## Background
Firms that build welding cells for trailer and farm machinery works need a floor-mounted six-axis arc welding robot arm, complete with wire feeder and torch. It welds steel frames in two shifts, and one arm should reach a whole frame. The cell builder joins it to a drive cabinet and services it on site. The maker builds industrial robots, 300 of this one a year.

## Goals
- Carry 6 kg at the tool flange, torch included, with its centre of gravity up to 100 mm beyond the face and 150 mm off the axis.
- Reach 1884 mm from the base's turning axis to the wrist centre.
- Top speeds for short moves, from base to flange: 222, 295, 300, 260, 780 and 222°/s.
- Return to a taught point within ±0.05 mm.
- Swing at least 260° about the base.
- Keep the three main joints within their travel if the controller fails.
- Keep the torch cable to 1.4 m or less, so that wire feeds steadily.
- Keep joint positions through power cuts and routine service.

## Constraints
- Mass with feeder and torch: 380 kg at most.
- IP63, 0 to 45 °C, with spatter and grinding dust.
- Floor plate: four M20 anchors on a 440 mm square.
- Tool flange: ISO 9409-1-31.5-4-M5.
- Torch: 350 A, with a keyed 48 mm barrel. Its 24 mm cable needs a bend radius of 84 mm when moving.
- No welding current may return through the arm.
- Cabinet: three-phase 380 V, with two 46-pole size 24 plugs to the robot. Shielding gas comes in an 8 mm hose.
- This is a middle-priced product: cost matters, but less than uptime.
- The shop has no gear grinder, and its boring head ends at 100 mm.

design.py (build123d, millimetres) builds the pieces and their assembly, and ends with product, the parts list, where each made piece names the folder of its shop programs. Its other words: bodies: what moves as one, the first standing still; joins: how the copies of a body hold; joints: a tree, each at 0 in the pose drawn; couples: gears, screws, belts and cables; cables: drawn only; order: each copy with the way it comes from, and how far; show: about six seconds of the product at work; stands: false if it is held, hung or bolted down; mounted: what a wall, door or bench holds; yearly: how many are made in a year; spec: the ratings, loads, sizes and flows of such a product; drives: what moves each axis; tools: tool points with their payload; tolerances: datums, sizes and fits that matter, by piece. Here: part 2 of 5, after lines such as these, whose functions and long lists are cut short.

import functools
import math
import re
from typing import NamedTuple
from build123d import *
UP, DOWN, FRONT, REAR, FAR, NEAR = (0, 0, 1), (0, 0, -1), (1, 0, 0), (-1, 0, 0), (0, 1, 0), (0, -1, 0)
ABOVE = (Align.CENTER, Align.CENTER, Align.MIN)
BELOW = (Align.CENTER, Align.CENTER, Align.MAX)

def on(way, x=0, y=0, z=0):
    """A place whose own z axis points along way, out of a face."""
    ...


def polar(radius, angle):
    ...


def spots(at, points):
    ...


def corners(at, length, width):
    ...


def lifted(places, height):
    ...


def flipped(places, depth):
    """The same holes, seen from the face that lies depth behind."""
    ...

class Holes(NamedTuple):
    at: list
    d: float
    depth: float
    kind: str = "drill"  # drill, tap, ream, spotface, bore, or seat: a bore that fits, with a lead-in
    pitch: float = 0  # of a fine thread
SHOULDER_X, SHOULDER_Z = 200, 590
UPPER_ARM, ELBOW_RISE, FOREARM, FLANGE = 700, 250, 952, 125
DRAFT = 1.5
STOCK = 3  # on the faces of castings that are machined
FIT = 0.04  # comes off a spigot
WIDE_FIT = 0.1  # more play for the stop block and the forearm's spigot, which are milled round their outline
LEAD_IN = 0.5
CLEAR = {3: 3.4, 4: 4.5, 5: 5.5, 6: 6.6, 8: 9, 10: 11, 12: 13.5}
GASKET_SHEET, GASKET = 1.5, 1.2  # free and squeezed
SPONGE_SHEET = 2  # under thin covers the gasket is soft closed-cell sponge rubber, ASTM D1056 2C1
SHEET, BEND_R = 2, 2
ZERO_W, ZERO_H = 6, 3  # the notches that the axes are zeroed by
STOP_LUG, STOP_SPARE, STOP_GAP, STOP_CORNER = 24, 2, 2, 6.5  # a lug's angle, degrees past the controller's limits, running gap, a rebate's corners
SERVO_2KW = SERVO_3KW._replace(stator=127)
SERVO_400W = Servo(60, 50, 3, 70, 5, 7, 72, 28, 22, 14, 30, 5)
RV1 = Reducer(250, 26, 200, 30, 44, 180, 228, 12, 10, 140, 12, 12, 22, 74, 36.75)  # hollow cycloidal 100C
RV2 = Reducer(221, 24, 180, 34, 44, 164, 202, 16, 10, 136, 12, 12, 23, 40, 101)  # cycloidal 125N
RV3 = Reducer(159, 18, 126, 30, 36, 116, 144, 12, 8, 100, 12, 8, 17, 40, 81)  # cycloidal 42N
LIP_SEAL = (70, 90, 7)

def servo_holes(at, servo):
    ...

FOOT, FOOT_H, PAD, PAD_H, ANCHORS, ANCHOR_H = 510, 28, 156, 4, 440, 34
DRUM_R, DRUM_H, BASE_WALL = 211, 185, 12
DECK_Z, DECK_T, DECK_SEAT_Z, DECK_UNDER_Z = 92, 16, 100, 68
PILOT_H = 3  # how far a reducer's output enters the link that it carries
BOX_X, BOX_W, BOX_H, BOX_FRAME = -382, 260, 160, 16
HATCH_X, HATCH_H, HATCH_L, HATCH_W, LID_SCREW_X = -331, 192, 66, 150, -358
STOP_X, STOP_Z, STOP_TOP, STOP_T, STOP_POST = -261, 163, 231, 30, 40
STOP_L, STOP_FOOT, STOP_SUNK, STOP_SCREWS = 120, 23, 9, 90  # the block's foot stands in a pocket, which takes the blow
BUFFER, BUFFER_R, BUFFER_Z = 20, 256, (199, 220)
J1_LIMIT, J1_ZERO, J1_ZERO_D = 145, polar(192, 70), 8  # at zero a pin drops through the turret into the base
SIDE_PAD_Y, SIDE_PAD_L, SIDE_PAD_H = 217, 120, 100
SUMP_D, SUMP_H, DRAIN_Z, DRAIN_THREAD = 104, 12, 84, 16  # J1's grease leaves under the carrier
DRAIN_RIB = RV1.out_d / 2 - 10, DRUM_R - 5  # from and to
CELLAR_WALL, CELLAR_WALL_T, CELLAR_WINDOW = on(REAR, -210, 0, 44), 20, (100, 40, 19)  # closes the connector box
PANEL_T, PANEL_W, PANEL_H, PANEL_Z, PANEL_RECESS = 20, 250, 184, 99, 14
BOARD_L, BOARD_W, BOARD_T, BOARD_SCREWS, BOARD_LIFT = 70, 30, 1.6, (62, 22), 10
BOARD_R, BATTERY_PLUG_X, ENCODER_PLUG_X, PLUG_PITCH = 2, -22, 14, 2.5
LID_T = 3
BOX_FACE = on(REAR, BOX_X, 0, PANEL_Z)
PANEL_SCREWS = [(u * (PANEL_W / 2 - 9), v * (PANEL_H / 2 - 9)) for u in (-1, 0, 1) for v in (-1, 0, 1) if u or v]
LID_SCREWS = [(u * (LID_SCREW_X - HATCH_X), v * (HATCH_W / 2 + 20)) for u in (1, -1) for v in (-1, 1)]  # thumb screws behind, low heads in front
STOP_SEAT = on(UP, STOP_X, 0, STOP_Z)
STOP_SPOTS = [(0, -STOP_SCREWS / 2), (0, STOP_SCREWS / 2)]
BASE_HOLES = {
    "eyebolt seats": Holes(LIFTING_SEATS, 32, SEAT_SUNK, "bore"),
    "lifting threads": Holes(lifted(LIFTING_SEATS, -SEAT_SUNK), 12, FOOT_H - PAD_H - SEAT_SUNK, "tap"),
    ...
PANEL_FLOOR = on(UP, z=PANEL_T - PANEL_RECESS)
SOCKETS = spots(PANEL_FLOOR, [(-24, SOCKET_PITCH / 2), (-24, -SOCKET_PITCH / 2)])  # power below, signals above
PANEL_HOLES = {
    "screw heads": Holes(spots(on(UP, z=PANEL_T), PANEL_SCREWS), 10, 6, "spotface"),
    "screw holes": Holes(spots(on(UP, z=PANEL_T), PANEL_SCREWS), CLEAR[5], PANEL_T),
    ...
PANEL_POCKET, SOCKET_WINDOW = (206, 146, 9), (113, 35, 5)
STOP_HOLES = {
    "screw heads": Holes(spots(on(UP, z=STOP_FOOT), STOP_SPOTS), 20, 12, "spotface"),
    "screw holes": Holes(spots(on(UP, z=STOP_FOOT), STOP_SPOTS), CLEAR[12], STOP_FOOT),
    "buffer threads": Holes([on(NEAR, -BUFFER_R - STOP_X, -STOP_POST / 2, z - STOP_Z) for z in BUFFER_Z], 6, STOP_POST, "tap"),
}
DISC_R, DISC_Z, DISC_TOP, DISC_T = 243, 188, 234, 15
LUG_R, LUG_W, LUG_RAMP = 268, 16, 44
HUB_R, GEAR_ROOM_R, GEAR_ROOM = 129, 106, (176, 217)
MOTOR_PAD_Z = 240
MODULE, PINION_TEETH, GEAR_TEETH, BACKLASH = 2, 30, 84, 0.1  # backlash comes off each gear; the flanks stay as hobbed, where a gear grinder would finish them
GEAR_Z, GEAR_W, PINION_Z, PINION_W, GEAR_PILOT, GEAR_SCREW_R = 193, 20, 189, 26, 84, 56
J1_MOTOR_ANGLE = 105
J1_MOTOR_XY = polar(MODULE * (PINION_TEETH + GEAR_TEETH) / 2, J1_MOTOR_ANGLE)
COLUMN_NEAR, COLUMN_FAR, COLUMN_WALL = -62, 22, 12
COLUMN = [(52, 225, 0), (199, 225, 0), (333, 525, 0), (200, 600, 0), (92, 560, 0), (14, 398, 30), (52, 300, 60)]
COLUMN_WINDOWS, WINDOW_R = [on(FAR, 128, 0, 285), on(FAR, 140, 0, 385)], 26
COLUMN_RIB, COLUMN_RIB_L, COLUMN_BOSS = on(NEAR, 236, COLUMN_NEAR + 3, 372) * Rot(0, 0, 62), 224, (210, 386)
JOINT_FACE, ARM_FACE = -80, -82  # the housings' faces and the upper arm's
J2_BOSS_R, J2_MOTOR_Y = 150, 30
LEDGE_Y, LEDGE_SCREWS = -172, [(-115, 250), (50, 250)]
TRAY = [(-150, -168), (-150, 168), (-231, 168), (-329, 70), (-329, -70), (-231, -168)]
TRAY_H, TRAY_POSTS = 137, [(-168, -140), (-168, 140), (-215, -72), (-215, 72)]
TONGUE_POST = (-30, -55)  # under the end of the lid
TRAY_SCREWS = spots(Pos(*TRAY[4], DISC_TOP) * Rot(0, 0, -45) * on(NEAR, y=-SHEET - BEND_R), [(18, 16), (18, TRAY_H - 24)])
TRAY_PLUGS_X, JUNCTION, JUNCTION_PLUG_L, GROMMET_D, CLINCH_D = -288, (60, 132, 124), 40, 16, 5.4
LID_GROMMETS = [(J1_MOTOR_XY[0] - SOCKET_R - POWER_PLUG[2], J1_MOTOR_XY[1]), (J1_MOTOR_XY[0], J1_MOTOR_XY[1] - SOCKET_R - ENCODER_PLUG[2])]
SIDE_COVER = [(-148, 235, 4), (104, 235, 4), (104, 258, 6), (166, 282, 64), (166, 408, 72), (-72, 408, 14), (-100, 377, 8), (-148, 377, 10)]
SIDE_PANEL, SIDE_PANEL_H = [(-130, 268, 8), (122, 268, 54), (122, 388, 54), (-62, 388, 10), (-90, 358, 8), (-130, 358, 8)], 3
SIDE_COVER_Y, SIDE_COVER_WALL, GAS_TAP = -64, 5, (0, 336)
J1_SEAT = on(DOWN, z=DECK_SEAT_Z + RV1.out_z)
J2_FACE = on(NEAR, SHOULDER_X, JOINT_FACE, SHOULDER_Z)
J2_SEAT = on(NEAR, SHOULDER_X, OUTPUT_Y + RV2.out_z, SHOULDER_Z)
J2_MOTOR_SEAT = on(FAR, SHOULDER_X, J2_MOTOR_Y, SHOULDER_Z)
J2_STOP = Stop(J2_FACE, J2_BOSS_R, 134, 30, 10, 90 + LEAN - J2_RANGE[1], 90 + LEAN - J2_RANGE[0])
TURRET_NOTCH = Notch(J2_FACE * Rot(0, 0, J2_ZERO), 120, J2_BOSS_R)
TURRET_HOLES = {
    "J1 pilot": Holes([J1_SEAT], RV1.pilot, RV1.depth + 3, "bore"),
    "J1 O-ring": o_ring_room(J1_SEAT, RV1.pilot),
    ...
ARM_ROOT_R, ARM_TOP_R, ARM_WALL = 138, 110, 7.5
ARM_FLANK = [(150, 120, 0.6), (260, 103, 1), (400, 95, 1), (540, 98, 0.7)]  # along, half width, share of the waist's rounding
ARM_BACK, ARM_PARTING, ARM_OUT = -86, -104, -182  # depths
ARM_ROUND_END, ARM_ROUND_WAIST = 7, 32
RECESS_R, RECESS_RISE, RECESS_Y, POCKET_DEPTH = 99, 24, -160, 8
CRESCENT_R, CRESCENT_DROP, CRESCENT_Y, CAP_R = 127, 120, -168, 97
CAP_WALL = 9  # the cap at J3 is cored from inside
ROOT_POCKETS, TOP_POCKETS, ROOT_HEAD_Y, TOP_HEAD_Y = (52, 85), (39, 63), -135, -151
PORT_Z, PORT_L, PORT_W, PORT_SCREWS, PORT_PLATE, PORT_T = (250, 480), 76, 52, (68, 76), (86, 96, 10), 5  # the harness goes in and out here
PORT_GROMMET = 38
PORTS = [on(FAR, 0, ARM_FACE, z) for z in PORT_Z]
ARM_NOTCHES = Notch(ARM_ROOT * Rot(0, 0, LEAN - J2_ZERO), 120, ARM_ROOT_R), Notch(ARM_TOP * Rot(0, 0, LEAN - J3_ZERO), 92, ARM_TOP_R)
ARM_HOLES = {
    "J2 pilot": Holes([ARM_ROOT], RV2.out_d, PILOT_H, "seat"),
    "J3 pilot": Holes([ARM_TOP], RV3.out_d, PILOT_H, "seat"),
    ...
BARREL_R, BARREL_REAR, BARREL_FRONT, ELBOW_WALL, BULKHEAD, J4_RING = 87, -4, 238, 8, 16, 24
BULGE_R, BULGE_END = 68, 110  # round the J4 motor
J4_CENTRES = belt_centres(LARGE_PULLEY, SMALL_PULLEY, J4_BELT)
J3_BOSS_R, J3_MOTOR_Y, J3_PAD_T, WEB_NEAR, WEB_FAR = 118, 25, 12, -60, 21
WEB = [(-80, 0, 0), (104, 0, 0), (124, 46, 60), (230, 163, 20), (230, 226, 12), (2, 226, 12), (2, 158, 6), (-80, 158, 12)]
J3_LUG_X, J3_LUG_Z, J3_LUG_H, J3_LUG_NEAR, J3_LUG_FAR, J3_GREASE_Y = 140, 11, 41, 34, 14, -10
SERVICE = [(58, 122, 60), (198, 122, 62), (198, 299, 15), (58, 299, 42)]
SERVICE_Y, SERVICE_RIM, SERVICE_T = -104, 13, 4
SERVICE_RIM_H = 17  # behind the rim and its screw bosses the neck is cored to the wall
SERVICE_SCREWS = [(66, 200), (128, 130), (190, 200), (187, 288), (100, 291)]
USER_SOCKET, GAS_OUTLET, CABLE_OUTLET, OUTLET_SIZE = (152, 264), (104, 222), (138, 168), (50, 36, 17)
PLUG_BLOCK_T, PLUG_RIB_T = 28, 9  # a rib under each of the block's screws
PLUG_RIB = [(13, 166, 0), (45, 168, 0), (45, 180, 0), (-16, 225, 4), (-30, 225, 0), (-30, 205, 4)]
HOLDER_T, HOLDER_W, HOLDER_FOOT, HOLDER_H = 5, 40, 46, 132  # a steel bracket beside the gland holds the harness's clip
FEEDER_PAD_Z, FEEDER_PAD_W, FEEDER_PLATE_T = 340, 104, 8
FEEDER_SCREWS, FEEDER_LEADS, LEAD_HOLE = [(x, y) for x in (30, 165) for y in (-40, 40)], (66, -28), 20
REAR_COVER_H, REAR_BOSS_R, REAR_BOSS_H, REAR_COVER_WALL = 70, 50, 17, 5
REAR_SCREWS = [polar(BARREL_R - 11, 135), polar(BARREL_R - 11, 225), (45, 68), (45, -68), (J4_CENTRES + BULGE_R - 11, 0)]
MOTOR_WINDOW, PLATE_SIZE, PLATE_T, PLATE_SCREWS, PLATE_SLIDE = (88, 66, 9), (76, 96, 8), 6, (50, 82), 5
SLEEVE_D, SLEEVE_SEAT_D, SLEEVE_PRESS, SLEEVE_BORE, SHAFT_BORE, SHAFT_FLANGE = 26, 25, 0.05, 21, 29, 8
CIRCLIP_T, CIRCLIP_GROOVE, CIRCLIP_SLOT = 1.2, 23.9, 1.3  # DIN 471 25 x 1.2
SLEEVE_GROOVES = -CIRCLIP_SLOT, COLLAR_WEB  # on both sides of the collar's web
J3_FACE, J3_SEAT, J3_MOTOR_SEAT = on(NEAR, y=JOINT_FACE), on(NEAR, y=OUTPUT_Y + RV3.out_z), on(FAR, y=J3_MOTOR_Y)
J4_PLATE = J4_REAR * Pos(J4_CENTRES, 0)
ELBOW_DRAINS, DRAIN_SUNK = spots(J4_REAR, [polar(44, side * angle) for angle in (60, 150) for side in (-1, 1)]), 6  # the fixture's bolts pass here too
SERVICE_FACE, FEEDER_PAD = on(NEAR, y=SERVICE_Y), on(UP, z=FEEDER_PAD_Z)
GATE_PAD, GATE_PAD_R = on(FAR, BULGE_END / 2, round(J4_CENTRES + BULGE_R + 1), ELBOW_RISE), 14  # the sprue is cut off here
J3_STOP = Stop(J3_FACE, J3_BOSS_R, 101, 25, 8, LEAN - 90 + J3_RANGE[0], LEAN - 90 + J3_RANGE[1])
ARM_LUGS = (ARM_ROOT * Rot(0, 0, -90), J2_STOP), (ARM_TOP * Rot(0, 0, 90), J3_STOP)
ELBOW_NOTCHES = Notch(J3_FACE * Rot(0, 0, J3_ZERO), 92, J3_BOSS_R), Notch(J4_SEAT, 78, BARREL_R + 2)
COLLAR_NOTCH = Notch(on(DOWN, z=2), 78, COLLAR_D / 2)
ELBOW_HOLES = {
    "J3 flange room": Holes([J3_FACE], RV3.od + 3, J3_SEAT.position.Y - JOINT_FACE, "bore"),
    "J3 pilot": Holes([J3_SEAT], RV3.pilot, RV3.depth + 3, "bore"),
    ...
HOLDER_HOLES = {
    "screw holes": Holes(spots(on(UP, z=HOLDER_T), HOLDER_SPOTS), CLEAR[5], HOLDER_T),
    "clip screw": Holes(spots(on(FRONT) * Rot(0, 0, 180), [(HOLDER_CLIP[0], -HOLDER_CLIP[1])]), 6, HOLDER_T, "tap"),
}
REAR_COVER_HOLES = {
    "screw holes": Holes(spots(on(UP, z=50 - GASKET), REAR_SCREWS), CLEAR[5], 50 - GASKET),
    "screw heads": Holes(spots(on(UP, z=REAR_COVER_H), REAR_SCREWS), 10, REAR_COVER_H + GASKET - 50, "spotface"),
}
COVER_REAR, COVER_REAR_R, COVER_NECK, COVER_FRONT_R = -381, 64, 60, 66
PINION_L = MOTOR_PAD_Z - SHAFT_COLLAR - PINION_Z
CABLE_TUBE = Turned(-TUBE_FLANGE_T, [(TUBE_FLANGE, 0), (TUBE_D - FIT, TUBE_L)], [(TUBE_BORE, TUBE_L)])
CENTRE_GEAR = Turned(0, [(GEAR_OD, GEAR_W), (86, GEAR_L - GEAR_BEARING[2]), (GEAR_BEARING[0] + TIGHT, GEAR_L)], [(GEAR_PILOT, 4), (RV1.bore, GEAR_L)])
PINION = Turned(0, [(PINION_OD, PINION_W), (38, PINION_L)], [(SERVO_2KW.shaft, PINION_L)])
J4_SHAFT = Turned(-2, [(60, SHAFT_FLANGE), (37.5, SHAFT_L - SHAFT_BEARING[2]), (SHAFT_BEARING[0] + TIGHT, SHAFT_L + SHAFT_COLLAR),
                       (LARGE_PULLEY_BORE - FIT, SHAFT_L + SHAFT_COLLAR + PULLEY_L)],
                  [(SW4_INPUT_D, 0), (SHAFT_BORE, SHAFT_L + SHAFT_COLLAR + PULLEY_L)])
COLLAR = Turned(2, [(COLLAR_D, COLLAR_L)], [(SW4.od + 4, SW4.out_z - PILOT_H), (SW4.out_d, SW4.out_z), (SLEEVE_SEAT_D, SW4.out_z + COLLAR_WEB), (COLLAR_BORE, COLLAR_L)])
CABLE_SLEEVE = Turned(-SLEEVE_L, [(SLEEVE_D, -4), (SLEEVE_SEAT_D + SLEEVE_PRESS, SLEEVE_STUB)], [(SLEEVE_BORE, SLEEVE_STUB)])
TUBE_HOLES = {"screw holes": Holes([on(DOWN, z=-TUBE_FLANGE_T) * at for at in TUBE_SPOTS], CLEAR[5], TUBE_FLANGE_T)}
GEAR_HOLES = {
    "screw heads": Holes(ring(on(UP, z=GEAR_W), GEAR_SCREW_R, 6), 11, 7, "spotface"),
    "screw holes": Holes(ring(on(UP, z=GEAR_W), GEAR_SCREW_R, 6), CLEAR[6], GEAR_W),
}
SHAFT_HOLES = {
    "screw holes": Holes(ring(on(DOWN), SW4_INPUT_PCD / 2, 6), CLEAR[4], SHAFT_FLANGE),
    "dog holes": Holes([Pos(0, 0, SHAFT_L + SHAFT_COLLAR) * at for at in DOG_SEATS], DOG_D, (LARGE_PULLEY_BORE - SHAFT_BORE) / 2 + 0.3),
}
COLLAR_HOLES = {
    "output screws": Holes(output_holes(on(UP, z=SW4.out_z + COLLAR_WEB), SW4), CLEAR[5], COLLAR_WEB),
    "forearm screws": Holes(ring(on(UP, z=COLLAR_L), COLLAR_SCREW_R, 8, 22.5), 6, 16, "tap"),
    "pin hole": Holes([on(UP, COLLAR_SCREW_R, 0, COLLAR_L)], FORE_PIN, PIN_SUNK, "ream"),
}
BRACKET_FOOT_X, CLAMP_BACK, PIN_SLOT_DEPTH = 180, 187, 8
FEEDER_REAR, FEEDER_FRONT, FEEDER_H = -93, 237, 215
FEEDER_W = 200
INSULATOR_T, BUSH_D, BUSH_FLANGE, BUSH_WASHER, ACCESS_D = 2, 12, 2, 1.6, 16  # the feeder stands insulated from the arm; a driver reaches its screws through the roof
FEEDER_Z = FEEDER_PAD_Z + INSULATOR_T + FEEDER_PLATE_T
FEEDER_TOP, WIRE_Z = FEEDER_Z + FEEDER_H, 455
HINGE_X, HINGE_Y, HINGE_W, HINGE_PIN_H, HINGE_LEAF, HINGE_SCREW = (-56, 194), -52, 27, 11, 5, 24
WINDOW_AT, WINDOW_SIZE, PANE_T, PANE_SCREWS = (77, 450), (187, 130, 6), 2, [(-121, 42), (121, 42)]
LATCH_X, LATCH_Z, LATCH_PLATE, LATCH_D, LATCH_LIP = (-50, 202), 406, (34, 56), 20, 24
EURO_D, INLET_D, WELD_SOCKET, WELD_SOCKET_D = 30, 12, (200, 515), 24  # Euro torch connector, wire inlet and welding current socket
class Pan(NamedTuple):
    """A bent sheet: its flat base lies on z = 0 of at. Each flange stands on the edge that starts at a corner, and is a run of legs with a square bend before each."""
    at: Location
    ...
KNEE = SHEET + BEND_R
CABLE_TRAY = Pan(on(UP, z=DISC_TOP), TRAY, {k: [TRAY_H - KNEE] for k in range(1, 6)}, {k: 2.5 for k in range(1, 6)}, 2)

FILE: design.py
HARNESS_BRACKET = Pan(on(UP), [(-2 * HOLDER_T, -HOLDER_W / 2), (-2 * HOLDER_T, HOLDER_W / 2), (-HOLDER_FOOT, HOLDER_W / 2), (-HOLDER_FOOT, -HOLDER_W / 2)],
                      {0: [HOLDER_H - 2 * HOLDER_T]}, {}, 0, HOLDER_T, HOLDER_T)
FEEDER_CASE = Pan(
    on(NEAR, y=FEEDER_W / 2),
    [(FEEDER_REAR + KNEE, FEEDER_Z + KNEE), (FEEDER_FRONT - KNEE, FEEDER_Z + KNEE), (FEEDER_FRONT - KNEE, FEEDER_TOP - KNEE), (FEEDER_REAR + KNEE, FEEDER_TOP - KNEE)],
    {0: [FEEDER_W / 2 - HINGE_Y - KNEE - 1], 1: [FEEDER_W - SHEET - KNEE - 1], 2: [FEEDER_W / 2 - HINGE_Y - KNEE - 1], 3: [FEEDER_W - SHEET - KNEE - 1]},
    {1: 1.5, 2: 3.5, 3: 1.5})
SILL_Y, SILL_SCREWS = SHEET + KNEE - FEEDER_W / 2, [(x, -72) for x in HINGE_X]
FEEDER_SILL = Pan(on(UP, z=FEEDER_Z), [(FEEDER_REAR + KNEE, SILL_Y), (FEEDER_FRONT - KNEE, SILL_Y), (FEEDER_FRONT - KNEE, HINGE_Y), (FEEDER_REAR + KNEE, HINGE_Y)], {0: [LATCH_LIP]}, {})
ANGLE_L, ANGLE_Y, ANGLE_FOOT, ANGLE_H = 132, 22, 30, 26  # it ties the case's rear end to its floor and the plate
FEEDER_ANGLE = Pan(on(UP), [(-KNEE, -ANGLE_L / 2), (-KNEE, ANGLE_L / 2), (-ANGLE_FOOT, ANGLE_L / 2), (-ANGLE_FOOT, -ANGLE_L / 2)], {0: [ANGLE_H - KNEE]}, {})
ANGLE = Pos(FEEDER_REAR + SHEET, ANGLE_Y, FEEDER_Z + SHEET) * Rot(0, 0, 180)
ANGLE_FEET, ANGLE_WALL = spots(on(DOWN, -21), [(0, -54), (0, 54)]), spots(on(FRONT, z=17), [(-54, 0), (54, 0)])
STAY_T, STAY_W, STAY_FOOT, STAY_H = 5, 108, 86, 135  # a steel stay behind the front end takes the torch cable's pull to the feeder's screws
FEEDER_STAY = Pan(on(UP), [(-2 * STAY_T, -STAY_W / 2), (-2 * STAY_T, STAY_W / 2), (-STAY_FOOT, STAY_W / 2), (-STAY_FOOT, -STAY_W / 2)], {0: [STAY_H - 2 * STAY_T]}, {}, 0, STAY_T, STAY_T)
STAY_X, STAY_Z = FEEDER_FRONT - SHEET, FEEDER_Z + SHEET
STAY = Pos(STAY_X, 0, STAY_Z)
STAY_HOLES = {
    "feeder screws": Holes([on(UP, x - STAY_X, y, STAY_T) for x, y in FEEDER_SCREWS[2:]], BUSH_D, STAY_T),
    "torch connector": Holes([on(FRONT, z=WIRE_Z - STAY_Z)], EURO_D + 0.5, STAY_T),
    "end screws": Holes(spots(on(FRONT, z=24), [(-40, 0), (40, 0)]), 4, STAY_T, "tap"),
}
ANGLE_FLOOR_SCREWS = [ANGLE * at for at in lifted(ANGLE_FEET, SHEET + FEEDER_PLATE_T)]
END_SCREWS = lifted([ANGLE * at for at in ANGLE_WALL] + [STAY * at for at in STAY_HOLES["end screws"].at], SHEET)
FEEDER_DOOR = Pan(
    on(FAR, y=-FEEDER_W / 2),
    [(FEEDER_REAR, KNEE - FEEDER_TOP), (FEEDER_FRONT, KNEE - FEEDER_TOP), (FEEDER_FRONT, -FEEDER_Z - 2), (FEEDER_REAR, -FEEDER_Z - 2)],
    {0: [FEEDER_W / 2 + HINGE_Y - KNEE - 1]}, {})
HINGES = [on(UP, x, HINGE_Y, FEEDER_TOP) for x in HINGE_X]
LATCHES = [on(NEAR, x, -FEEDER_W / 2, LATCH_Z) for x in LATCH_X]
WINDOW = on(NEAR, WINDOW_AT[0], -FEEDER_W / 2, WINDOW_AT[1])
EURO_SEAT, INLET_SEAT = on(FRONT, FEEDER_FRONT, 0, WIRE_Z), on(REAR, FEEDER_REAR, 0, WIRE_Z)
WELD_SEAT = on(FAR, WELD_SOCKET[0], FEEDER_W / 2, WELD_SOCKET[1])

# ================================================================ modelling helpers


def outline(points):
    """A sketch through corners (u, v, radius)."""
    with BuildSketch() as shape:
        Polygon(*[p[:2] for p in points], align=None)
        for u, v, radius in points:
            if radius:
                fillet(shape.vertices().sort_by_distance((u, v, 0))[0], radius)
    return shape.sketch


def rounded(length, width, radius):
    with BuildSketch() as shape:
        RectangleRounded(length, width, radius)
    return shape.sketch


def egg(first, second, apart):
    """Two circles on the u axis and their tangents."""
    turn = math.degrees(math.acos((first - second) / apart))
    (u0, v0), (u1, v1) = polar(first, turn), polar(second, turn)
    with BuildSketch() as shape:
        with BuildLine():
            ThreePointArc((u0, v0), (-first, 0), (u0, -v0))
            Line((u0, -v0), (apart + u1, -v1))
            ThreePointArc((apart + u1, -v1), (apart + second, 0), (apart + u1, v1))
            Line((apart + u1, v1), (u0, v0))
        make_face()
    return shape.sketch


def inset(shape, amount):
    with BuildSketch() as smaller:
        add(shape)
        offset(amount=-amount)
    return smaller.sketch


def with_bosses(shape, points, radius):
    """The opening inside a rim, which swells round each screw."""
    with BuildSketch() as opening:
        add(shape)
        with Locations(*points):
            Circle(radius, mode=Mode.SUBTRACT)
    return opening.sketch


def prism(at, shape, height, taper=0, mode=Mode.ADD):
    extrude(Plane(at) * shape, amount=height, taper=taper, mode=mode)


def boss(places, radius, height, taper=DRAFT, mode=Mode.ADD):
    with Locations(*places):
        if taper:
            Cone(radius, radius - height * math.tan(math.radians(taper)), height, align=ABOVE, mode=mode)
        else:
            Cylinder(radius, height, align=ABOVE, mode=mode)


def gusset(at, length, height, thick):
    """A rib that runs out along the place's x axis."""
    foot, top = rounded(length, thick, 3), rounded(12, thick * 0.7, 3)
    loft([Plane(at * Pos(length / 2, 0)) * foot, Plane(at * Pos(9, 0, height)) * top])


def machine(holes):
    for hole in holes.values():
        with Locations(*hole.at):
            Cylinder(hole.d / 2, hole.depth, align=BELOW, mode=Mode.SUBTRACT)
            if hole.kind == "seat":
                Cone(hole.d / 2, hole.d / 2 + LEAD_IN, LEAD_IN, align=BELOW, mode=Mode.SUBTRACT)


def stepped(start, steps, way):
    """(radius, z) along the steps, with the open corners chamfered. way: 1 outside, -1 inside."""
    points, z = [], start
    for k, (d, end) in enumerate(steps):
        r = d / 2
        opens = k == 0 or way * (d - steps[k - 1][0]) > 0
        closes = k == len(steps) - 1 or way * (d - steps[k + 1][0]) > 0
        points += [(r - way * LEAD_IN, z), (r, z + LEAD_IN)] if opens else [(r, z)]
        points += [(r, end - LEAD_IN), (r - way * LEAD_IN, end)] if closes else [(r, end)]
        z = end
    return points


def turn(piece):
    inside = stepped(piece.start, piece.inside, -1) or [(0, piece.start), (0, piece.outside[-1][1])]
    with BuildSketch(Plane.XZ) as half:
        Polygon(*stepped(piece.start, piece.outside, 1), *inside[::-1], align=None)
    revolve(half.sketch, Axis.Z)


def tooth_gaps(teeth):
    """The gaps of a spur gear with a 20 degree involute; a tooth stands on the u axis."""
    pitch, pressure = MODULE * teeth / 2, math.radians(20)
    base, root, tip = pitch * math.cos(pressure), pitch - 1.25 * MODULE, pitch + MODULE + 0.2

    def half_gap(r):
        roll = math.acos(min(base / r, 1))
        return math.degrees((math.pi * MODULE + 2 * BACKLASH) / (4 * pitch) - math.tan(pressure) + pressure + math.tan(roll) - roll)

    low = root + 0.3 * MODULE
    flank = [polar(r, half_gap(r)) for r in (low, pitch, tip)]
    floor = polar(root, half_gap(low) - math.degrees(0.22 * MODULE / root))
    with BuildSketch() as gap:
        with BuildLine():
            for side in (1, -1):
                ThreePointArc(*[(u, side * v) for u, v in flank])
                Line((floor[0], side * floor[1]), (flank[0][0], side * flank[0][1]))
            Line(floor, (floor[0], -floor[1]))
            Line(flank[2], (flank[2][0], -flank[2][1]))
        make_face()
    with BuildSketch() as gaps:
        with PolarLocations(0, teeth, start_angle=180 / teeth):
            add(gap.sketch)
    return gaps.sketch


def keyway(servo):
    """How far from the axis a hub's keyway reaches."""
    return servo.shaft / 2 + 0.4 * servo.key + 0.4


def rebate(stop):
    """The lug's way. It is open to the outside, so the buffers can be seen and changed."""
    inner, outer = stop.radius - stop.buffer / 2 - 1 - STOP_GAP, stop.rim + 2 * STOP_CORNER + 1
    start, end = ([tuple((at * Pos(r - stop.radius, 0)).position)[:2] for r in (inner / 2, 2 * outer)] for at in stop.seats())
    with BuildSketch() as way:
        Circle(outer)
        Circle(inner, mode=Mode.SUBTRACT)
        Polygon(*end, polar(3 * outer, (stop.first + stop.last) / 2 + 180), *start[::-1], align=None, mode=Mode.SUBTRACT)
        fillet([v for v in way.vertices() if abs(v.Y) > 0.01], STOP_CORNER)
    return way.sketch


def lug_outline(stop):
    with BuildSketch() as lug:
        add(sector(stop.radius + stop.buffer / 2 + 1, -STOP_LUG / 2, STOP_LUG / 2))
        Circle(stop.radius - stop.buffer / 2 - 1, mode=Mode.SUBTRACT)
        fillet([v for v in lug.vertices() if abs(v.Y) > 0.01], 1.5)
    return lug.sketch


def sector(radius, first, last):
    with BuildSketch() as pie:
        Polygon((0, 0), *[polar(2 * radius, first + (last - first) * k / 3) for k in range(4)], align=None)
        Circle(radius, mode=Mode.INTERSECT)
    return pie.sketch


def notch_floor(notch):
    length = notch.outer + ZERO_W - notch.inner
    return Plane(notch.at * Pos(notch.inner + length / 2, 0, -ZERO_H)) * rounded(length, ZERO_W, 2.5)


def cut_notches(*notches):
    for notch in notches:
        extrude(notch_floor(notch), amount=ZERO_H, mode=Mode.SUBTRACT)


def pin_slot(at, pin):
    """The floor of a slot that runs out along the place's x axis: a spigot centres the piece, so the pin only clocks it."""
    with BuildSketch(Plane(at).offset(-PIN_SLOT_DEPTH)) as slot:
        SlotOverall(pin + 2, pin + FIT)
    return slot.sketch


def pan_legs(pan):
    """Each leg of a bent sheet: (corner, leg, the place at the start of its bend, width, length, ear). x runs along the bend, y outward."""
    for k, legs in pan.flanges.items():
        a, b = Vector(*pan.base[k]), Vector(*pan.base[(k + 1) % len(pan.base)])
        at = pan.at * Location(Plane((a + b) / 2, x_dir=a - b, z_dir=UP))
        for n, length in enumerate(legs):
            yield k, n, at, (a - b).length - 2 * pan.relief, length, 0 if n else pan.ears.get(k, 0)
            at = at * Pos(0, pan.knee, pan.knee + length) * Rot(90, 0, 0)


def fold(pan):
    with BuildSketch() as knee:
        Circle(pan.knee)
        Circle(pan.radius, mode=Mode.SUBTRACT)
        Rectangle(pan.knee, pan.knee, align=(Align.MIN, Align.MAX), mode=Mode.INTERSECT)
    prism(pan.at, outline([(u, v, 0) for u, v in pan.base]), pan.sheet)
    for _, _, at, width, length, ear in pan_legs(pan):
        prism(at * on(FRONT, -width / 2, 0, pan.knee), knee.sketch, width)
        with Locations(at * Pos(0, pan.knee - pan.sheet / 2, pan.knee)):
            Box(width, pan.sheet, length, align=ABOVE)
            if ear:
                with Locations((0, 0, pan.knee)):
                    Box(width + 2 * ear, pan.sheet, length - pan.knee, align=ABOVE)


def flat(shape, thickness, holes=(), openings=()):
    """A piece cut from sheet; holes are (u, v, diameter)."""
    with BuildPart() as piece:
        with BuildSketch():
            add(shape)
            for opening in openings:
                add(opening, mode=Mode.SUBTRACT)
            for u, v, d in holes:
                with Locations((u, v)):
                    Circle(d / 2, mode=Mode.SUBTRACT)
        extrude(amount=thickness)
    return piece.part


def sized(points, d):
    return [(*(tuple(p.position)[:2] if isinstance(p, Location) else p), d) for p in points]


# ================================================================ base


def foot_outline():
    with BuildSketch() as foot:
        RectangleRounded(FOOT, FOOT, 22)
        with PolarLocations(FOOT / 2, 3, start_angle=-90, angular_range=270):
            RectangleRounded(56, FOOT - 2 * PAD, 22, mode=Mode.SUBTRACT)
        fillet([v for v in foot.vertices() if abs(max(abs(v.X), abs(v.Y)) - FOOT / 2) < 0.01 and min(abs(v.X), abs(v.Y)) < FOOT / 4], 5)
    return foot.sketch


def drain_rib():
    """Round the grease way, from inside the deck's boss into the drum's wall."""
    with BuildPart() as rib:
        boss([on(FAR, 0, DRAIN_RIB[0], DRAIN_Z)], DRAIN_THREAD - 1, DRAIN_RIB[1] - DRAIN_RIB[0], 0)
    return rib.part


def stop_foot(play=0):
    return rounded(STOP_T - play, STOP_L - play, 7)


@functools.cache
def base_skin(stock=0):
    rear = BOX_X - stock
    with BuildPart() as base:
        prism(on(UP, z=PAD_H), foot_outline(), FOOT_H - PAD_H, DRAFT)
        fillet(base.edges().group_by(Axis.Z)[-1], 3)
        for at in corners(on(DOWN, z=PAD_H), FOOT - PAD + 52, FOOT - PAD + 52):
            prism(at, rounded(PAD - 56, PAD - 56, 21), PAD_H + stock, 5)
        boss([on(UP, z=PAD_H)], DRUM_R, DRUM_H - PAD_H + stock)
        with BuildPart(mode=Mode.PRIVATE) as box:
            prism(on(UP, rear / 2 - 30, 0, PAD_H), rounded(-rear - 20, BOX_W, 10), BOX_H - PAD_H, DRAFT)
            fillet(box.edges().group_by(Axis.Z)[-1], 8)
            prism(on(UP, HATCH_X - 20, 0, PAD_H), rounded(2 * (HATCH_X - BOX_X) + 45, BOX_W + 2, 10), HATCH_H - PAD_H + stock, DRAFT)
            prism(on(UP, STOP_X, 0, BOX_H - 1), rounded(STOP_T + 18, STOP_L + 34, 12), STOP_Z + STOP_SUNK - BOX_H + 1, 5)
            split(bisect_by=Plane.YZ.offset(rear))
        add(box.part)
        boss(corners(on(UP, z=FOOT_H - 1), ANCHORS, ANCHORS), 24, ANCHOR_H - FOOT_H + 1 + stock, 10)
        for angle in range(45, 360, 90):
            for side in (-36, 36):
                gusset(Rot(0, 0, angle) * Pos(DRUM_R - 18, side, FOOT_H - 2), 108, 42, 14)
        for side in (-1, 1):
            prism(on(UP, 0, side * (SIDE_PAD_Y - 10), FOOT_H - 1), rounded(SIDE_PAD_L, 20, 6), SIDE_PAD_H, DRAFT)
        with BuildPart(mode=Mode.PRIVATE) as well:
            boss([on(DOWN, z=DRUM_H + STOCK)], DRUM_R - BASE_WALL - 4, DRUM_H + STOCK - DECK_Z, 2)
            fillet(well.edges().sort_by(Axis.Z)[0], 8)
        add(well.part, mode=Mode.SUBTRACT)
        boss([on(UP, z=DECK_Z)], RV1.out_d / 2 + 11, DECK_SEAT_Z + PILOT_H - DECK_Z + stock, 10)
        boss([on(UP, *J1_ZERO, DECK_Z)], 15, DRUM_H - DECK_Z + stock)
        add(drain_rib())
    return base.part


@functools.cache
def base_room(stock=0):
    """Under the deck and inside the connector box."""
    floor, inside = PAD_H + BASE_WALL, BOX_W - 2 * BASE_WALL - 6
    with BuildPart() as room:
        with Locations((BOX_X + BOX_FRAME, 0, floor)):
            Box(-BOX_X - 120, inside, BOX_H - BASE_WALL - floor, align=(Align.MIN, Align.CENTER, Align.MIN))
        fillet(room.edges(), 8)
        boss([on(UP)], DRUM_R - 3, DRUM_H, 0, Mode.SUBTRACT)
        prism(on(DOWN, STOP_X, 0, BOX_H), rounded(STOP_T + 18, STOP_L + 34, 12), 18, mode=Mode.SUBTRACT)
        boss(spots(on(DOWN, STOP_X, 0, BOX_H), STOP_SPOTS), 17, 38, 3, Mode.SUBTRACT)
        prism(on(UP, HATCH_X, 0, BOX_H - 30), rounded(HATCH_L, HATCH_W, 10), HATCH_H - BOX_H + 40)
        prism(BOX_FACE * Pos(0, 0, 10), box_opening(), BOX_X - 10 - HATCH_X - HATCH_L / 2)  # cores out the shoulders beside the hatch
        with BuildPart(mode=Mode.PRIVATE) as cellar:
            boss([on(UP, z=-10)], DRUM_R - BASE_WALL, DECK_Z - DECK_T + 10)
            fillet(cellar.edges().sort_by(Axis.Z)[-1], 8)
            boss([on(DOWN, z=DECK_Z - DECK_T)], RV1.out_d / 2 + 2, DECK_Z - DECK_T - DECK_UNDER_Z + stock, 20, Mode.SUBTRACT)
        add(cellar.part)
        add(drain_rib(), mode=Mode.SUBTRACT)
        prism(CELLAR_WALL, rounded(CELLAR_WINDOW[0] + 24, 2 * (CELLAR_WALL.position.Z - PAD_H), 3), -CELLAR_WALL_T, mode=Mode.SUBTRACT)
        prism(CELLAR_WALL * Pos(0, 0, 1), rounded(*CELLAR_WINDOW), -CELLAR_WALL_T - 2)
    return room.part


def box_opening():
    return rounded(PANEL_W - 2 * BOX_FRAME - 4, PANEL_H - 2 * BOX_FRAME - 4, 12)

def make_base():
    with BuildPart() as base:
        add(base_skin())
        add(base_room(), mode=Mode.SUBTRACT)
        prism(STOP_SEAT, stop_foot(), STOP_SUNK, mode=Mode.SUBTRACT)
        machine(BASE_HOLES)
        way = BASE_HOLES["grease way"]
        boss(flipped(way.at, way.depth), way.d / 2, 0.3 * way.d, 59, Mode.SUBTRACT)  # the drill's point
    return base.part


def make_connector_panel():
    with BuildPart() as panel:
        prism(on(UP), rounded(PANEL_W, PANEL_H, 8), PANEL_T)
        prism(PANEL_FLOOR, rounded(*PANEL_POCKET), PANEL_RECESS, mode=Mode.SUBTRACT)  # the sockets lie sunk
        for at in SOCKETS:
            prism(at, rounded(*SOCKET_WINDOW), -PANEL_T, mode=Mode.SUBTRACT)
        machine(PANEL_HOLES)
    return panel.part


def make_panel_gasket():
    return flat(rounded(PANEL_W, PANEL_H, 8), GASKET_SHEET, sized(PANEL_SCREWS, CLEAR[5]), [box_opening()])


BATTERY_SCREWS = [(0, -40), (0, 40)]


def lid_outline():
    return rounded(HATCH_L + 30, HATCH_W + 66, 8)


def make_battery_lid():
    return flat(lid_outline(), LID_T, sized(LID_SCREWS, CLEAR[5]) + sized(BATTERY_SCREWS, CLEAR[4]))


def make_lid_gasket():
    return flat(lid_outline(), SPONGE_SHEET, sized(LID_SCREWS, CLEAR[5]), [rounded(HATCH_L, HATCH_W, 10)])


def make_battery_board():
    return flat(rounded(BOARD_L, BOARD_W, BOARD_R), BOARD_T, sized(corners(Location(), *BOARD_SCREWS), 3.2))


def make_stop_block():
    with BuildPart() as block:
        prism(on(UP), stop_foot(WIDE_FIT), STOP_FOOT)
        Box(STOP_T - WIDE_FIT, STOP_POST, STOP_TOP - STOP_Z, align=ABOVE)
        machine(STOP_HOLES)
    return block.part


def make_cable_tube():
    with BuildPart() as tube:
        turn(CABLE_TUBE)
        machine(TUBE_HOLES)
    return tube.part


# ================================================================ turret


def make_centre_gear():
    with BuildPart() as gear:
        turn(CENTRE_GEAR)
        prism(on(UP), tooth_gaps(GEAR_TEETH), GEAR_W, mode=Mode.SUBTRACT)
        machine(GEAR_HOLES)
    return gear.part


def make_pinion():
    with BuildPart() as pinion:
        turn(PINION)
        prism(on(UP), tooth_gaps(PINION_TEETH), PINION_W, mode=Mode.SUBTRACT)
        Box(keyway(SERVO_2KW), SERVO_2KW.key, PINION_L, align=(Align.MIN, Align.CENTER, Align.MIN), mode=Mode.SUBTRACT)
    return pinion.part


def disc_outline():
    """Each lug's flank meets its buffers flat, just past the limit."""
    flank = STOP_POST / 2 + BUFFER
    lug = [(DISC_R - 30, flank, 0), (LUG_R, flank, 2), (LUG_R, flank + LUG_W, 6), (DISC_R - 30, flank + LUG_W + LUG_RAMP, 0)]
    with BuildSketch() as disc:
        Circle(DISC_R)
        for side in (-1, 1):
            add(Rot(0, 0, side * (J1_LIMIT + STOP_SPARE - 180)) * outline([(u, side * v, r) for u, v, r in lug][::side]))
        fillet([v for v in disc.vertices() if abs(math.hypot(v.X, v.Y) - DISC_R) < 0.01 and abs(v.Y) > 1], 4)
    return disc.sketch


def motor_pad_outline():
    return Pos(*J1_MOTOR_XY) * rounded(SERVO_2KW.frame + 8, SERVO_2KW.frame + 8, 16)


@functools.cache
def turret_disc(stock=0):
    with BuildPart() as disc:
        prism(on(DOWN, z=DISC_TOP), disc_outline(), DISC_TOP - DISC_Z, DRAFT)
        fillet(disc.edges().group_by(Axis.Z)[-1], 1.5)
        with BuildSketch(mode=Mode.PRIVATE) as bays:  # ribbed underneath
            Circle(DISC_R - 14)
            Circle(HUB_R + 2, mode=Mode.SUBTRACT)
            with Locations(J1_MOTOR_XY):
                Circle(56, mode=Mode.SUBTRACT)
            with PolarLocations(DISC_R * 0.7, 6, start_angle=J1_MOTOR_ANGLE):
                Rectangle(DISC_R * 0.6, 12, mode=Mode.SUBTRACT)
            fillet(bays.vertices(), 8)
        for bay in bays.sketch.faces():
            prism(on(UP, z=DISC_Z), bay, DISC_TOP - DISC_T - DISC_Z, 3, Mode.SUBTRACT)
        boss([on(DOWN, z=DISC_Z)], HUB_R, DISC_Z - J1_SEAT.position.Z + stock)
        boss([on(DOWN, *J1_ZERO, DISC_TOP - 1)], 13, DISC_TOP - 1 - DISC_Z, 3)
        boss([on(DOWN, *J1_MOTOR_XY, DISC_Z)], 53, DISC_Z - GEAR_ROOM[0] + 11, 5)
        prism(on(UP, z=DISC_TOP), motor_pad_outline(), MOTOR_PAD_Z - DISC_TOP + stock, 3)
        boss([on(UP, z=DISC_TOP)], LIP_SEAL[1] / 2 + 6, MOTOR_PAD_Z - DISC_TOP, 3)
        for x, z in LEDGE_SCREWS:
            prism(on(UP, x, LEDGE_Y + 12, DISC_TOP), rounded(DISC_T, 24, 4), z + 10 - DISC_TOP, 1.2)
    return disc.part


@functools.cache
def turret_column(stock=0):
    with BuildPart() as column:
        prism(on(NEAR, y=COLUMN_FAR), outline(COLUMN), COLUMN_FAR - COLUMN_NEAR)
        fillet([e for e in column.edges() if e.center().Z > DISC_TOP and e.center().Z < 500 and abs(e.tangent_at(0.5).Y) < 0.1], 14)
        boss([J2_MOTOR_SEAT * Pos(0, 0, -3) * Rot(180, 0, 0)], J2_BOSS_R, J2_MOTOR_Y - 3 - JOINT_FACE + stock, 0)
        fillet(column.edges().filter_by(GeomType.CIRCLE).group_by(Axis.Y)[-1], 4)
        boss(lifted([J2_MOTOR_SEAT], -3), J2_BOSS_R - 10, 3 + stock, 20)
        prism(COLUMN_RIB, rounded(COLUMN_RIB_L, 14, 6.5), 7, 25)
        boss([on(NEAR, COLUMN_BOSS[0], COLUMN_NEAR, COLUMN_BOSS[1])], 13, 4, 25)
        for x, y, way in ((150, COLUMN_NEAR + 12, -90), (90, COLUMN_FAR - 12, 90), (165, COLUMN_FAR - 12, 90)):
            gusset(on(UP, x, y, DISC_TOP - 2) * Rot(0, 0, way), 112 if way > 0 else 100, 130 if way > 0 else 30, 16)
    return column.part


@functools.cache
def turret_gear_room():
    with BuildPart() as room:
        boss([on(UP, z=GEAR_ROOM[0])], GEAR_ROOM_R, GEAR_ROOM[1] - GEAR_ROOM[0], 0)
        boss([on(UP, *J1_MOTOR_XY, GEAR_ROOM[0])], 41, MOTOR_PAD_Z + 10 - GEAR_ROOM[0], 0)
    return room.part


@functools.cache
def turret_column_room():
    """The hollow of the column, which rings the J2 reducer's seat; its core is held through two windows on the far side."""
    ring_y = J2_SEAT.position.Y + COLUMN_WALL
    with BuildPart() as room:
        prism(on(NEAR, y=COLUMN_FAR - COLUMN_WALL), inset(outline(COLUMN), COLUMN_WALL), COLUMN_FAR - COLUMN_NEAR - 2 * COLUMN_WALL)
        boss([J2_FACE * Rot(180, 0, 0)], J2_BOSS_R - 4, ring_y - JOINT_FACE, 0, Mode.SUBTRACT)
        boss([on(FAR, SHOULDER_X, ring_y, SHOULDER_Z)], J2_BOSS_R - 11, J2_MOTOR_Y - 16 - ring_y, 0)
        boss([J2_FACE * Rot(180, 0, 0)], RV2.pcd / 2 + 12, J2_MOTOR_Y - JOINT_FACE, 0, Mode.SUBTRACT)
        boss(COLUMN_WINDOWS, WINDOW_R, COLUMN_FAR, 0)
    return room.part


@functools.cache
def turret_j2_room():
    with BuildPart() as room:
        boss([J2_SEAT * Pos(0, 0, -RV2.depth - 2) * Rot(180, 0, 0)], RV2.pilot / 2 - STOCK, J2_MOTOR_Y - 20 - J2_SEAT.position.Y - RV2.depth - 2, 0)
    return room.part


def make_turret():
    with BuildPart() as turret:
        add(turret_disc())
        add(turret_column())
        add([turret_gear_room(), turret_column_room(), turret_j2_room()], mode=Mode.SUBTRACT)
        prism(J2_FACE, rebate(J2_STOP), -J2_STOP.depth, mode=Mode.SUBTRACT)
        cut_notches(TURRET_NOTCH)
        machine(TURRET_HOLES)
    return turret.part


TRAY_PLUG_SCREWS = [(TRAY_PLUGS_X, v * 60) for v in (-1, 1)]


def make_cable_tray():
    floor = on(UP, z=DISC_TOP + SHEET)
    with BuildPart() as tray:
        fold(CABLE_TRAY)
        machine({"posts": Holes(spots(floor, TRAY_POSTS), CLEAR[6], SHEET), "plug block": Holes(spots(floor, TRAY_PLUG_SCREWS), CLEAR[4], SHEET),
                 "clinch nuts": Holes(TRAY_SCREWS, CLINCH_D, SHEET)})
    return tray.part


def make_tray_lid():
    (front, side), (shoulder, _), (rear, back) = TRAY[1:4]
    half = [(rear - KNEE, back + 2, 3), (shoulder - 2, side + KNEE, 3)]
    motor_x, motor_y = (v - SERVO_2KW.frame / 2 - 4 for v in J1_MOTOR_XY)
    tongue = [(motor_x, side + KNEE, 6), (motor_x, motor_y, 3), (14, motor_y, 6), (14, COLUMN_NEAR, 3), (front, COLUMN_NEAR, 3), (front, -side - KNEE, 3)]
    slots = [Pos(*at) * Rot(0, 0, angle) * Pos(15, 0) * rounded(30, 12, 1) for at, angle in zip(LID_GROMMETS, (0, 90))]  # the lid comes off its leads
    return flat(outline(half + tongue + [(u, -v, r) for u, v, r in half[::-1]]), LID_T, sized([*TRAY_POSTS, TONGUE_POST], CLEAR[6]) + sized(LID_GROMMETS, GROMMET_D), slots)


SIDE_COVER_SEAT = on(NEAR, y=SIDE_COVER_Y)
SIDE_COVER_H = SIDE_COVER_Y - LEDGE_Y + SIDE_COVER_WALL
SIDE_COVER_HOLES = {
    "screw holes": Holes(spots(on(UP, z=SIDE_COVER_H), LEDGE_SCREWS), CLEAR[5], SIDE_COVER_WALL),
    "gas coupling": Holes(spots(on(UP, z=SIDE_COVER_H + SIDE_PANEL_H), [GAS_TAP]), 16, SIDE_COVER_WALL + SIDE_PANEL_H, "tap", 1.5),
}


@functools.cache
def side_cover_skin():
    with BuildPart() as cover:
        prism(on(UP), outline(SIDE_COVER), SIDE_COVER_H, DRAFT)
        fillet(cover.edges().group_by(Axis.Z)[-1], 3)
        prism(on(UP, z=SIDE_COVER_H), outline(SIDE_PANEL), SIDE_PANEL_H, 35)
    return cover.part


@functools.cache
def side_cover_room():
    """The hood is open toward the column, the disc and the cable tray."""
    rear, low, _ = SIDE_COVER[0]
    opened = [(u - 20 * (u == rear), v - 20 * (v == low), r) for u, v, r in SIDE_COVER]
    with BuildPart() as room:
        prism(on(UP), inset(outline(opened), SIDE_COVER_WALL), SIDE_COVER_H - SIDE_COVER_WALL, DRAFT)
    return room.part


def make_side_cover():
    with BuildPart() as cover:
        add(side_cover_skin())
        add(side_cover_room(), mode=Mode.SUBTRACT)
        machine(SIDE_COVER_HOLES)
    return cover.part


# ================================================================ upper arm


def arm_section(y, end, waist):
    """The arm's outline at depth y, drawn in by end round the joints and by waist between them."""
    root, top = polar(ARM_ROOT_R - end, 12), polar(ARM_TOP_R - end, -5)
    flank = [root, *[(half - end - (waist - end) * share, along) for along, half, share in ARM_FLANK], (top[0], UPPER_ARM + top[1])]
    with BuildSketch(Plane(on(NEAR, y=y))) as shape:
        with BuildLine():
            for side in (1, -1):
                Spline(*[(side * u, v) for u, v in flank], tangents=[polar(1, 90 + side * 12), polar(1, 90 - side * 5)])
            ThreePointArc(root, (0, end - ARM_ROOT_R), (-root[0], root[1]))
            ThreePointArc(flank[-1], (0, UPPER_ARM + ARM_TOP_R - end), (-top[0], flank[-1][1]))
        make_face()
    return shape.sketch


def arm_rounding(y):
    depth = ARM_PARTING - y
    t = depth / (ARM_PARTING - ARM_OUT)
    return [depth * math.tan(math.radians(2)) + full * (0.2 * t * t + 0.8 * t**4) for full in (ARM_ROUND_END, ARM_ROUND_WAIST)]


def recess_outline():
    return Rot(0, 0, 90) * egg(RECESS_R, RECESS_R - 5, RECESS_RISE + 5)


def arm_pads():
    """The faces toward the reducers, which run out under the lugs."""
    return egg(ARM_ROOT_R - 3, 60, 108), egg(ARM_TOP_R - 3, 60, 70)


def screw_pockets(inner, outer):
    """Twelve pockets in a ring, one for each screw, with ribs between."""
    with BuildSketch() as pockets:
        Circle(outer)
        Circle(inner, mode=Mode.SUBTRACT)
        with PolarLocations(outer, 12):
            Rectangle(outer * 1.2, 4, mode=Mode.SUBTRACT)
    return pockets.sketch


@functools.cache
def arm_skin(stock=0):
    with BuildPart() as arm:
        depths = [ARM_PARTING + (ARM_OUT - ARM_PARTING) * k / 4 for k in range(5)]
        loft([arm_section(y, *arm_rounding(y)) for y in depths])
        loft([arm_section(ARM_PARTING, 0, 0), arm_section(ARM_BACK, 1.5, 6)])
        rise = ARM_FACE - ARM_BACK + stock
        for (at, _), pad in zip(ARM_LUGS, arm_pads()):
            prism(at * Pos(0, 0, ARM_BACK - ARM_FACE), pad, rise, 3)
        for z in PORT_Z:
            prism(on(FAR, 0, ARM_BACK, z), rounded(*PORT_PLATE), rise, 3)
        prism(on(FAR, y=ARM_OUT), Rot(0, 0, 180) * recess_outline(), RECESS_Y - ARM_OUT, 8, Mode.SUBTRACT)
        prism(on(NEAR, y=RECESS_Y), screw_pockets(*ROOT_POCKETS), -POCKET_DEPTH, mode=Mode.SUBTRACT)
        boss([on(NEAR, y=RECESS_Y)], ROOT_POCKETS[0] - 0.5, 6, 20)
        boss([on(NEAR, 0, CRESCENT_Y, UPPER_ARM + CRESCENT_R - CRESCENT_DROP)], CRESCENT_R, 20, -8, Mode.SUBTRACT)
        boss([on(NEAR, 0, CRESCENT_Y, UPPER_ARM)], CAP_R, CRESCENT_Y - ARM_OUT, 5)
        chamfer(arm.edges().filter_by(GeomType.CIRCLE).group_by(Axis.Y)[0].sort_by(Axis.Z)[-1], 1.5)
        prism(on(NEAR, 0, ARM_OUT, UPPER_ARM), screw_pockets(*TOP_POCKETS), -POCKET_DEPTH, mode=Mode.SUBTRACT)
        for at, stop in ARM_LUGS:
            prism(at, lug_outline(stop), stop.depth)
    return arm.part


@functools.cache
def arm_room():
    """The hollow, which runs round both screw rings and opens at the two ports."""
    back, out = ARM_BACK - ARM_WALL, ARM_OUT + ARM_WALL
    with BuildPart() as room:
        rows = [(y, *(ARM_WALL + v for v in arm_rounding(y - 3))) for y in (ARM_PARTING + (out - ARM_PARTING) * share for share in (0.4, 0.65, 0.85, 1))]
        loft([arm_section(back, ARM_WALL + 1, ARM_WALL + 4), arm_section(ARM_PARTING, ARM_WALL, ARM_WALL), *[arm_section(*row) for row in rows]], ruled=True)
        prism(on(FAR, y=ARM_OUT), inset(Rot(0, 0, 180) * recess_outline(), -ARM_WALL), RECESS_Y - ARM_OUT + ARM_WALL, mode=Mode.SUBTRACT)
        boss([on(FAR, 0, ARM_OUT, UPPER_ARM + CRESCENT_R - CRESCENT_DROP)], CRESCENT_R + ARM_WALL, CRESCENT_Y - ARM_OUT + ARM_WALL, 0, Mode.SUBTRACT)
        boss([on(NEAR, 0, CRESCENT_Y + ARM_WALL, UPPER_ARM)], CAP_R - CAP_WALL, CRESCENT_Y - ARM_OUT + ARM_WALL - CAP_WALL, 5)
        for z, radius in ((0, ROOT_POCKETS[1] + 5), (UPPER_ARM, TOP_POCKETS[1] + 5)):
            boss([on(NEAR, 0, ARM_BACK, z)], radius, ARM_BACK - ARM_OUT, 0, Mode.SUBTRACT)
        for at, stop in ARM_LUGS:  # a rib ties each lug to its screw ring
            prism(at * Pos(stop.radius - stop.buffer / 2, 0), rounded(2 * stop.buffer + 8, 2 * stop.buffer, 10), -stop.buffer, mode=Mode.SUBTRACT)
        for at in PORTS:
            prism(at * Pos(0, 0, -20), rounded(PORT_W, PORT_L, 24), 30)
    return room.part


@functools.cache
def arm_hubs():
    """The rooms inside the screw rings, where the reducers' input gears end."""
    with BuildPart() as rooms:
        for z, radius, floor in ((0, ROOT_POCKETS[0] - 6, RECESS_Y + 4), (UPPER_ARM, TOP_POCKETS[0] - 6, ARM_OUT + 10)):
            boss([on(FAR, 0, floor, z)], radius - 2, ARM_FACE + 10 - floor, -1.5)
    return rooms.part


def make_upper_arm():
    with BuildPart() as arm:
        add(arm_skin())
        add([arm_room(), arm_hubs()], mode=Mode.SUBTRACT)
        cut_notches(*ARM_NOTCHES)
        machine(ARM_HOLES)
    return arm.part


def make_port_plate():  # two of these close round the harness, whose plugs pass the open port
    with BuildSketch() as half:
        add(rounded(*PORT_PLATE))
        Rectangle(*PORT_PLATE[:2], align=(Align.MAX, Align.CENTER), mode=Mode.SUBTRACT)
    return flat(half.sketch, PORT_T, [(0, 0, PORT_GROMMET), *sized(corners(Location(), *PORT_SCREWS)[2:], CLEAR[5])])


def make_port_gasket():
    return flat(rounded(*PORT_PLATE), GASKET_SHEET, sized(corners(Location(), *PORT_SCREWS), CLEAR[5]), [rounded(PORT_W, PORT_L, 24)])


# ================================================================ elbow


def barrel_outline(x=0, wall=0):
    """Round the J4 shaft and its motor; toward the front the bulge runs out."""
    t = max(x - BULGE_END, 0) / (BARREL_FRONT - BULGE_END)
    t = t * t * (3 - 2 * t)
    return egg(BARREL_R - wall, BULGE_R + (BARREL_R - 3 - BULGE_R) * t - wall, J4_CENTRES + (5 - J4_CENTRES) * t)


def barrel(rear, front, wall):
    prism(on(FRONT, rear, 0, ELBOW_RISE), barrel_outline(0, wall), BULGE_END - rear)
    stations = [BULGE_END + (front - BULGE_END) * k / 5 for k in range(6)]
    loft([Plane(on(FRONT, x, 0, ELBOW_RISE)) * barrel_outline(x, wall) for x in stations])


def both_ways(shape, near, far, taper=DRAFT):
    """A body that is drawn from the parting at y = 0 to both sides; shape is in x and z."""
    for way, depth in ((NEAR, near), (FAR, far)):
        extrude(Plane(on(way)) * (shape if way == NEAR else mirror(shape, Plane.XZ, mode=Mode.PRIVATE)), amount=depth, dir=way, taper=taper)


def web_outline():
    with BuildSketch() as web:
        add(outline(WEB))
        Circle(J3_BOSS_R)
    return web.sketch


def service_opening():
    return with_bosses(inset(outline(SERVICE), SERVICE_RIM), SERVICE_SCREWS, 8)


@functools.cache
def elbow_skin(stock=0):
    with BuildPart() as housing:
        both_ways(web_outline(), -WEB_NEAR, WEB_FAR)
        fillet(housing.edges().group_by(Axis.Y)[-1], 4)
        boss([on(NEAR, y=WEB_NEAR + 1)], J3_BOSS_R - 2, WEB_NEAR + 1 - JOINT_FACE + stock)
        boss([on(FAR, y=WEB_FAR)], J3_BOSS_R - 8, J3_MOTOR_Y - WEB_FAR + stock, 10)
        both_ways(Pos(J3_LUG_X - 25, J3_LUG_Z) * rounded(50, J3_LUG_H, 5), J3_LUG_NEAR, J3_LUG_FAR, 1.2)
        barrel(BARREL_REAR, BARREL_FRONT, 0)
        boss(lifted([GATE_PAD], -4), GATE_PAD_R, 4 + stock, 5)
        prism(on(NEAR, y=WEB_NEAR + 20), outline(SERVICE), WEB_NEAR + 20 - SERVICE_Y + stock, DRAFT)
        with Locations((BARREL_REAR, 0, FEEDER_PAD_Z)):
            Box(BARREL_FRONT - BARREL_REAR, FEEDER_PAD_W, 30, align=(Align.MIN, Align.CENTER, Align.MAX))
    return housing.part


@functools.cache
def elbow_room():
    wall, ring_y = ELBOW_WALL, J3_SEAT.position.Y + ELBOW_WALL
    with BuildPart() as room:
        prism(on(NEAR, y=WEB_FAR - wall), inset(web_outline(), wall + 1), WEB_FAR - WEB_NEAR - 2 * wall)
        boss([on(FAR, y=JOINT_FACE)], J3_BOSS_R - 2, ring_y - JOINT_FACE, 0, Mode.SUBTRACT)
        boss([on(FAR, y=JOINT_FACE) * Rot(0, 0, 180)], RV3.pcd / 2 + 10, J3_MOTOR_Y - JOINT_FACE, 0, Mode.SUBTRACT)
        boss([on(REAR, J3_LUG_X, J3_GREASE_Y, J3_LUG_Z)], 11, 70, 0, Mode.SUBTRACT)
        boss([on(REAR, BARREL_FRONT, 0, ELBOW_RISE)], BARREL_R, J4_RING, 0, Mode.SUBTRACT)
        boss([on(FRONT, BARREL_REAR, 0, ELBOW_RISE)], BARREL_R, BULKHEAD, 0, Mode.SUBTRACT)
        barrel(BARREL_REAR + BULKHEAD, BARREL_FRONT - J4_RING, wall)
        prism(SERVICE_FACE * Pos(0, 0, 10), service_opening(), -10 - SERVICE_RIM_H)
        prism(on(NEAR, y=WEB_NEAR + 20), inset(outline(SERVICE), wall), WEB_NEAR + 20 - SERVICE_Y - SERVICE_RIM_H, DRAFT)
        prism(J4_PLATE * Pos(0, 0, 10), rounded(*MOTOR_WINDOW), -BULKHEAD - 12)
        boss(lifted(ELBOW_DRAINS, -DRAIN_SUNK), 7, DRAIN_SUNK + 10, -3)
        for at in ELBOW_HOLES["plug block screws"].at:
            prism(on(FRONT, at.position.X - PLUG_RIB_T / 2), outline(PLUG_RIB), PLUG_RIB_T, mode=Mode.SUBTRACT)
    return room.part


@functools.cache
def elbow_j3_room():
    with BuildPart() as room:
        boss([J3_MOTOR_SEAT * Pos(0, 0, -J3_PAD_T) * Rot(180, 0, 0)], RV3.pilot / 2 - STOCK, J3_MOTOR_Y - J3_PAD_T - J3_SEAT.position.Y, 0)
    return room.part


def make_elbow_housing():
    with BuildPart() as housing:
        add(elbow_skin())
        add([elbow_room(), elbow_j3_room()], mode=Mode.SUBTRACT)
        prism(J3_FACE, rebate(J3_STOP), -J3_STOP.depth, mode=Mode.SUBTRACT)
        cut_notches(*ELBOW_NOTCHES)
        machine(ELBOW_HOLES)
    return housing.part


def make_harness_bracket():  # takes the pull and twist of the loop at J3
    with BuildPart() as bracket:
        fold(HARNESS_BRACKET)
        machine(HOLDER_HOLES)
    return bracket.part


def rear_opening():
    return with_bosses(barrel_outline(0, REAR_COVER_WALL + 1), REAR_SCREWS, 10)


@functools.cache
def rear_cover_skin():
    with BuildPart() as cover:
        prism(on(UP), barrel_outline(), REAR_COVER_H, 1.2)
        fillet(cover.edges().group_by(Axis.Z)[-1], 4)
        boss([on(UP, z=REAR_COVER_H)], REAR_BOSS_R, REAR_BOSS_H, 3)
        fillet(cover.edges().group_by(Axis.Z)[-1], 3)
    return cover.part


@functools.cache
def rear_cover_room():
    with BuildPart() as room:
        prism(on(UP), rear_opening(), REAR_COVER_H - REAR_COVER_WALL, 1.2)
        boss([on(UP, z=REAR_COVER_H - REAR_COVER_WALL)], REAR_BOSS_R - REAR_COVER_WALL, REAR_BOSS_H, 3)
        fillet(room.edges().group_by(Axis.Z)[-1], 3)
    return room.part


def make_rear_cover():
    with BuildPart() as cover:
        add(rear_cover_skin())
        add(rear_cover_room(), mode=Mode.SUBTRACT)
        machine(REAR_COVER_HOLES)
    return cover.part


def make_rear_gasket():
    return flat(barrel_outline(), GASKET_SHEET, sized(REAR_SCREWS, CLEAR[5]), [rear_opening()])


def service_outline():
    return inset(outline(SERVICE), 1.5)


def make_service_plate():
    holes = [(*USER_SOCKET, 24), (*GAS_OUTLET, 16), *sized(SERVICE_SCREWS, CLEAR[4])]
    return flat(service_outline(), SERVICE_T, holes, [Pos(*CABLE_OUTLET) * rounded(*OUTLET_SIZE)])

def make_service_gasket():
    return flat(service_outline(), SPONGE_SHEET, sized(SERVICE_SCREWS, CLEAR[4]), [service_opening()])


def make_motor_plate():  # slides on its slots to tension the belt
    with BuildSketch() as slots:
        with GridLocations(*PLATE_SCREWS, 2, 2):
            SlotCenterToCenter(PLATE_SLIDE, CLEAR[5])
    holes = [(0, 0, SERVO_400W.spigot + 0.3), *sized(servo_holes(Location(), SERVO_400W), SERVO_400W.screw)]
    return flat(rounded(*PLATE_SIZE), PLATE_T, holes, [slots.sketch])


def make_j4_shaft():
    with BuildPart() as shaft:
        turn(J4_SHAFT)
        machine(SHAFT_HOLES)
    return shaft.part


def make_collar():
    with BuildPart() as collar:
        turn(COLLAR)
        cut_notches(COLLAR_NOTCH)
        machine(COLLAR_HOLES)
    return collar.part


def make_cable_sleeve():
    with BuildPart() as sleeve:
        turn(CABLE_SLEEVE)
        with BuildSketch(*[Plane.XY.offset(z) for z in SLEEVE_GROOVES]):
            Circle(SLEEVE_D)
            Circle(CIRCLIP_GROOVE / 2, mode=Mode.SUBTRACT)
        extrude(amount=CIRCLIP_SLOT, mode=Mode.SUBTRACT)
    return sleeve.part


# ================================================================ forearm and wrist


def cover_outline():
    with BuildSketch() as shape:
        add(Pos(COVER_REAR, 0) * egg(COVER_REAR_R, COVER_NECK, -COVER_REAR))
        Circle(COVER_FRONT_R)
        fillet([v for v in shape.vertices() if -COVER_FRONT_R < v.X < 0 and abs(v.Y) > 1], 50)
    return shape.sketch
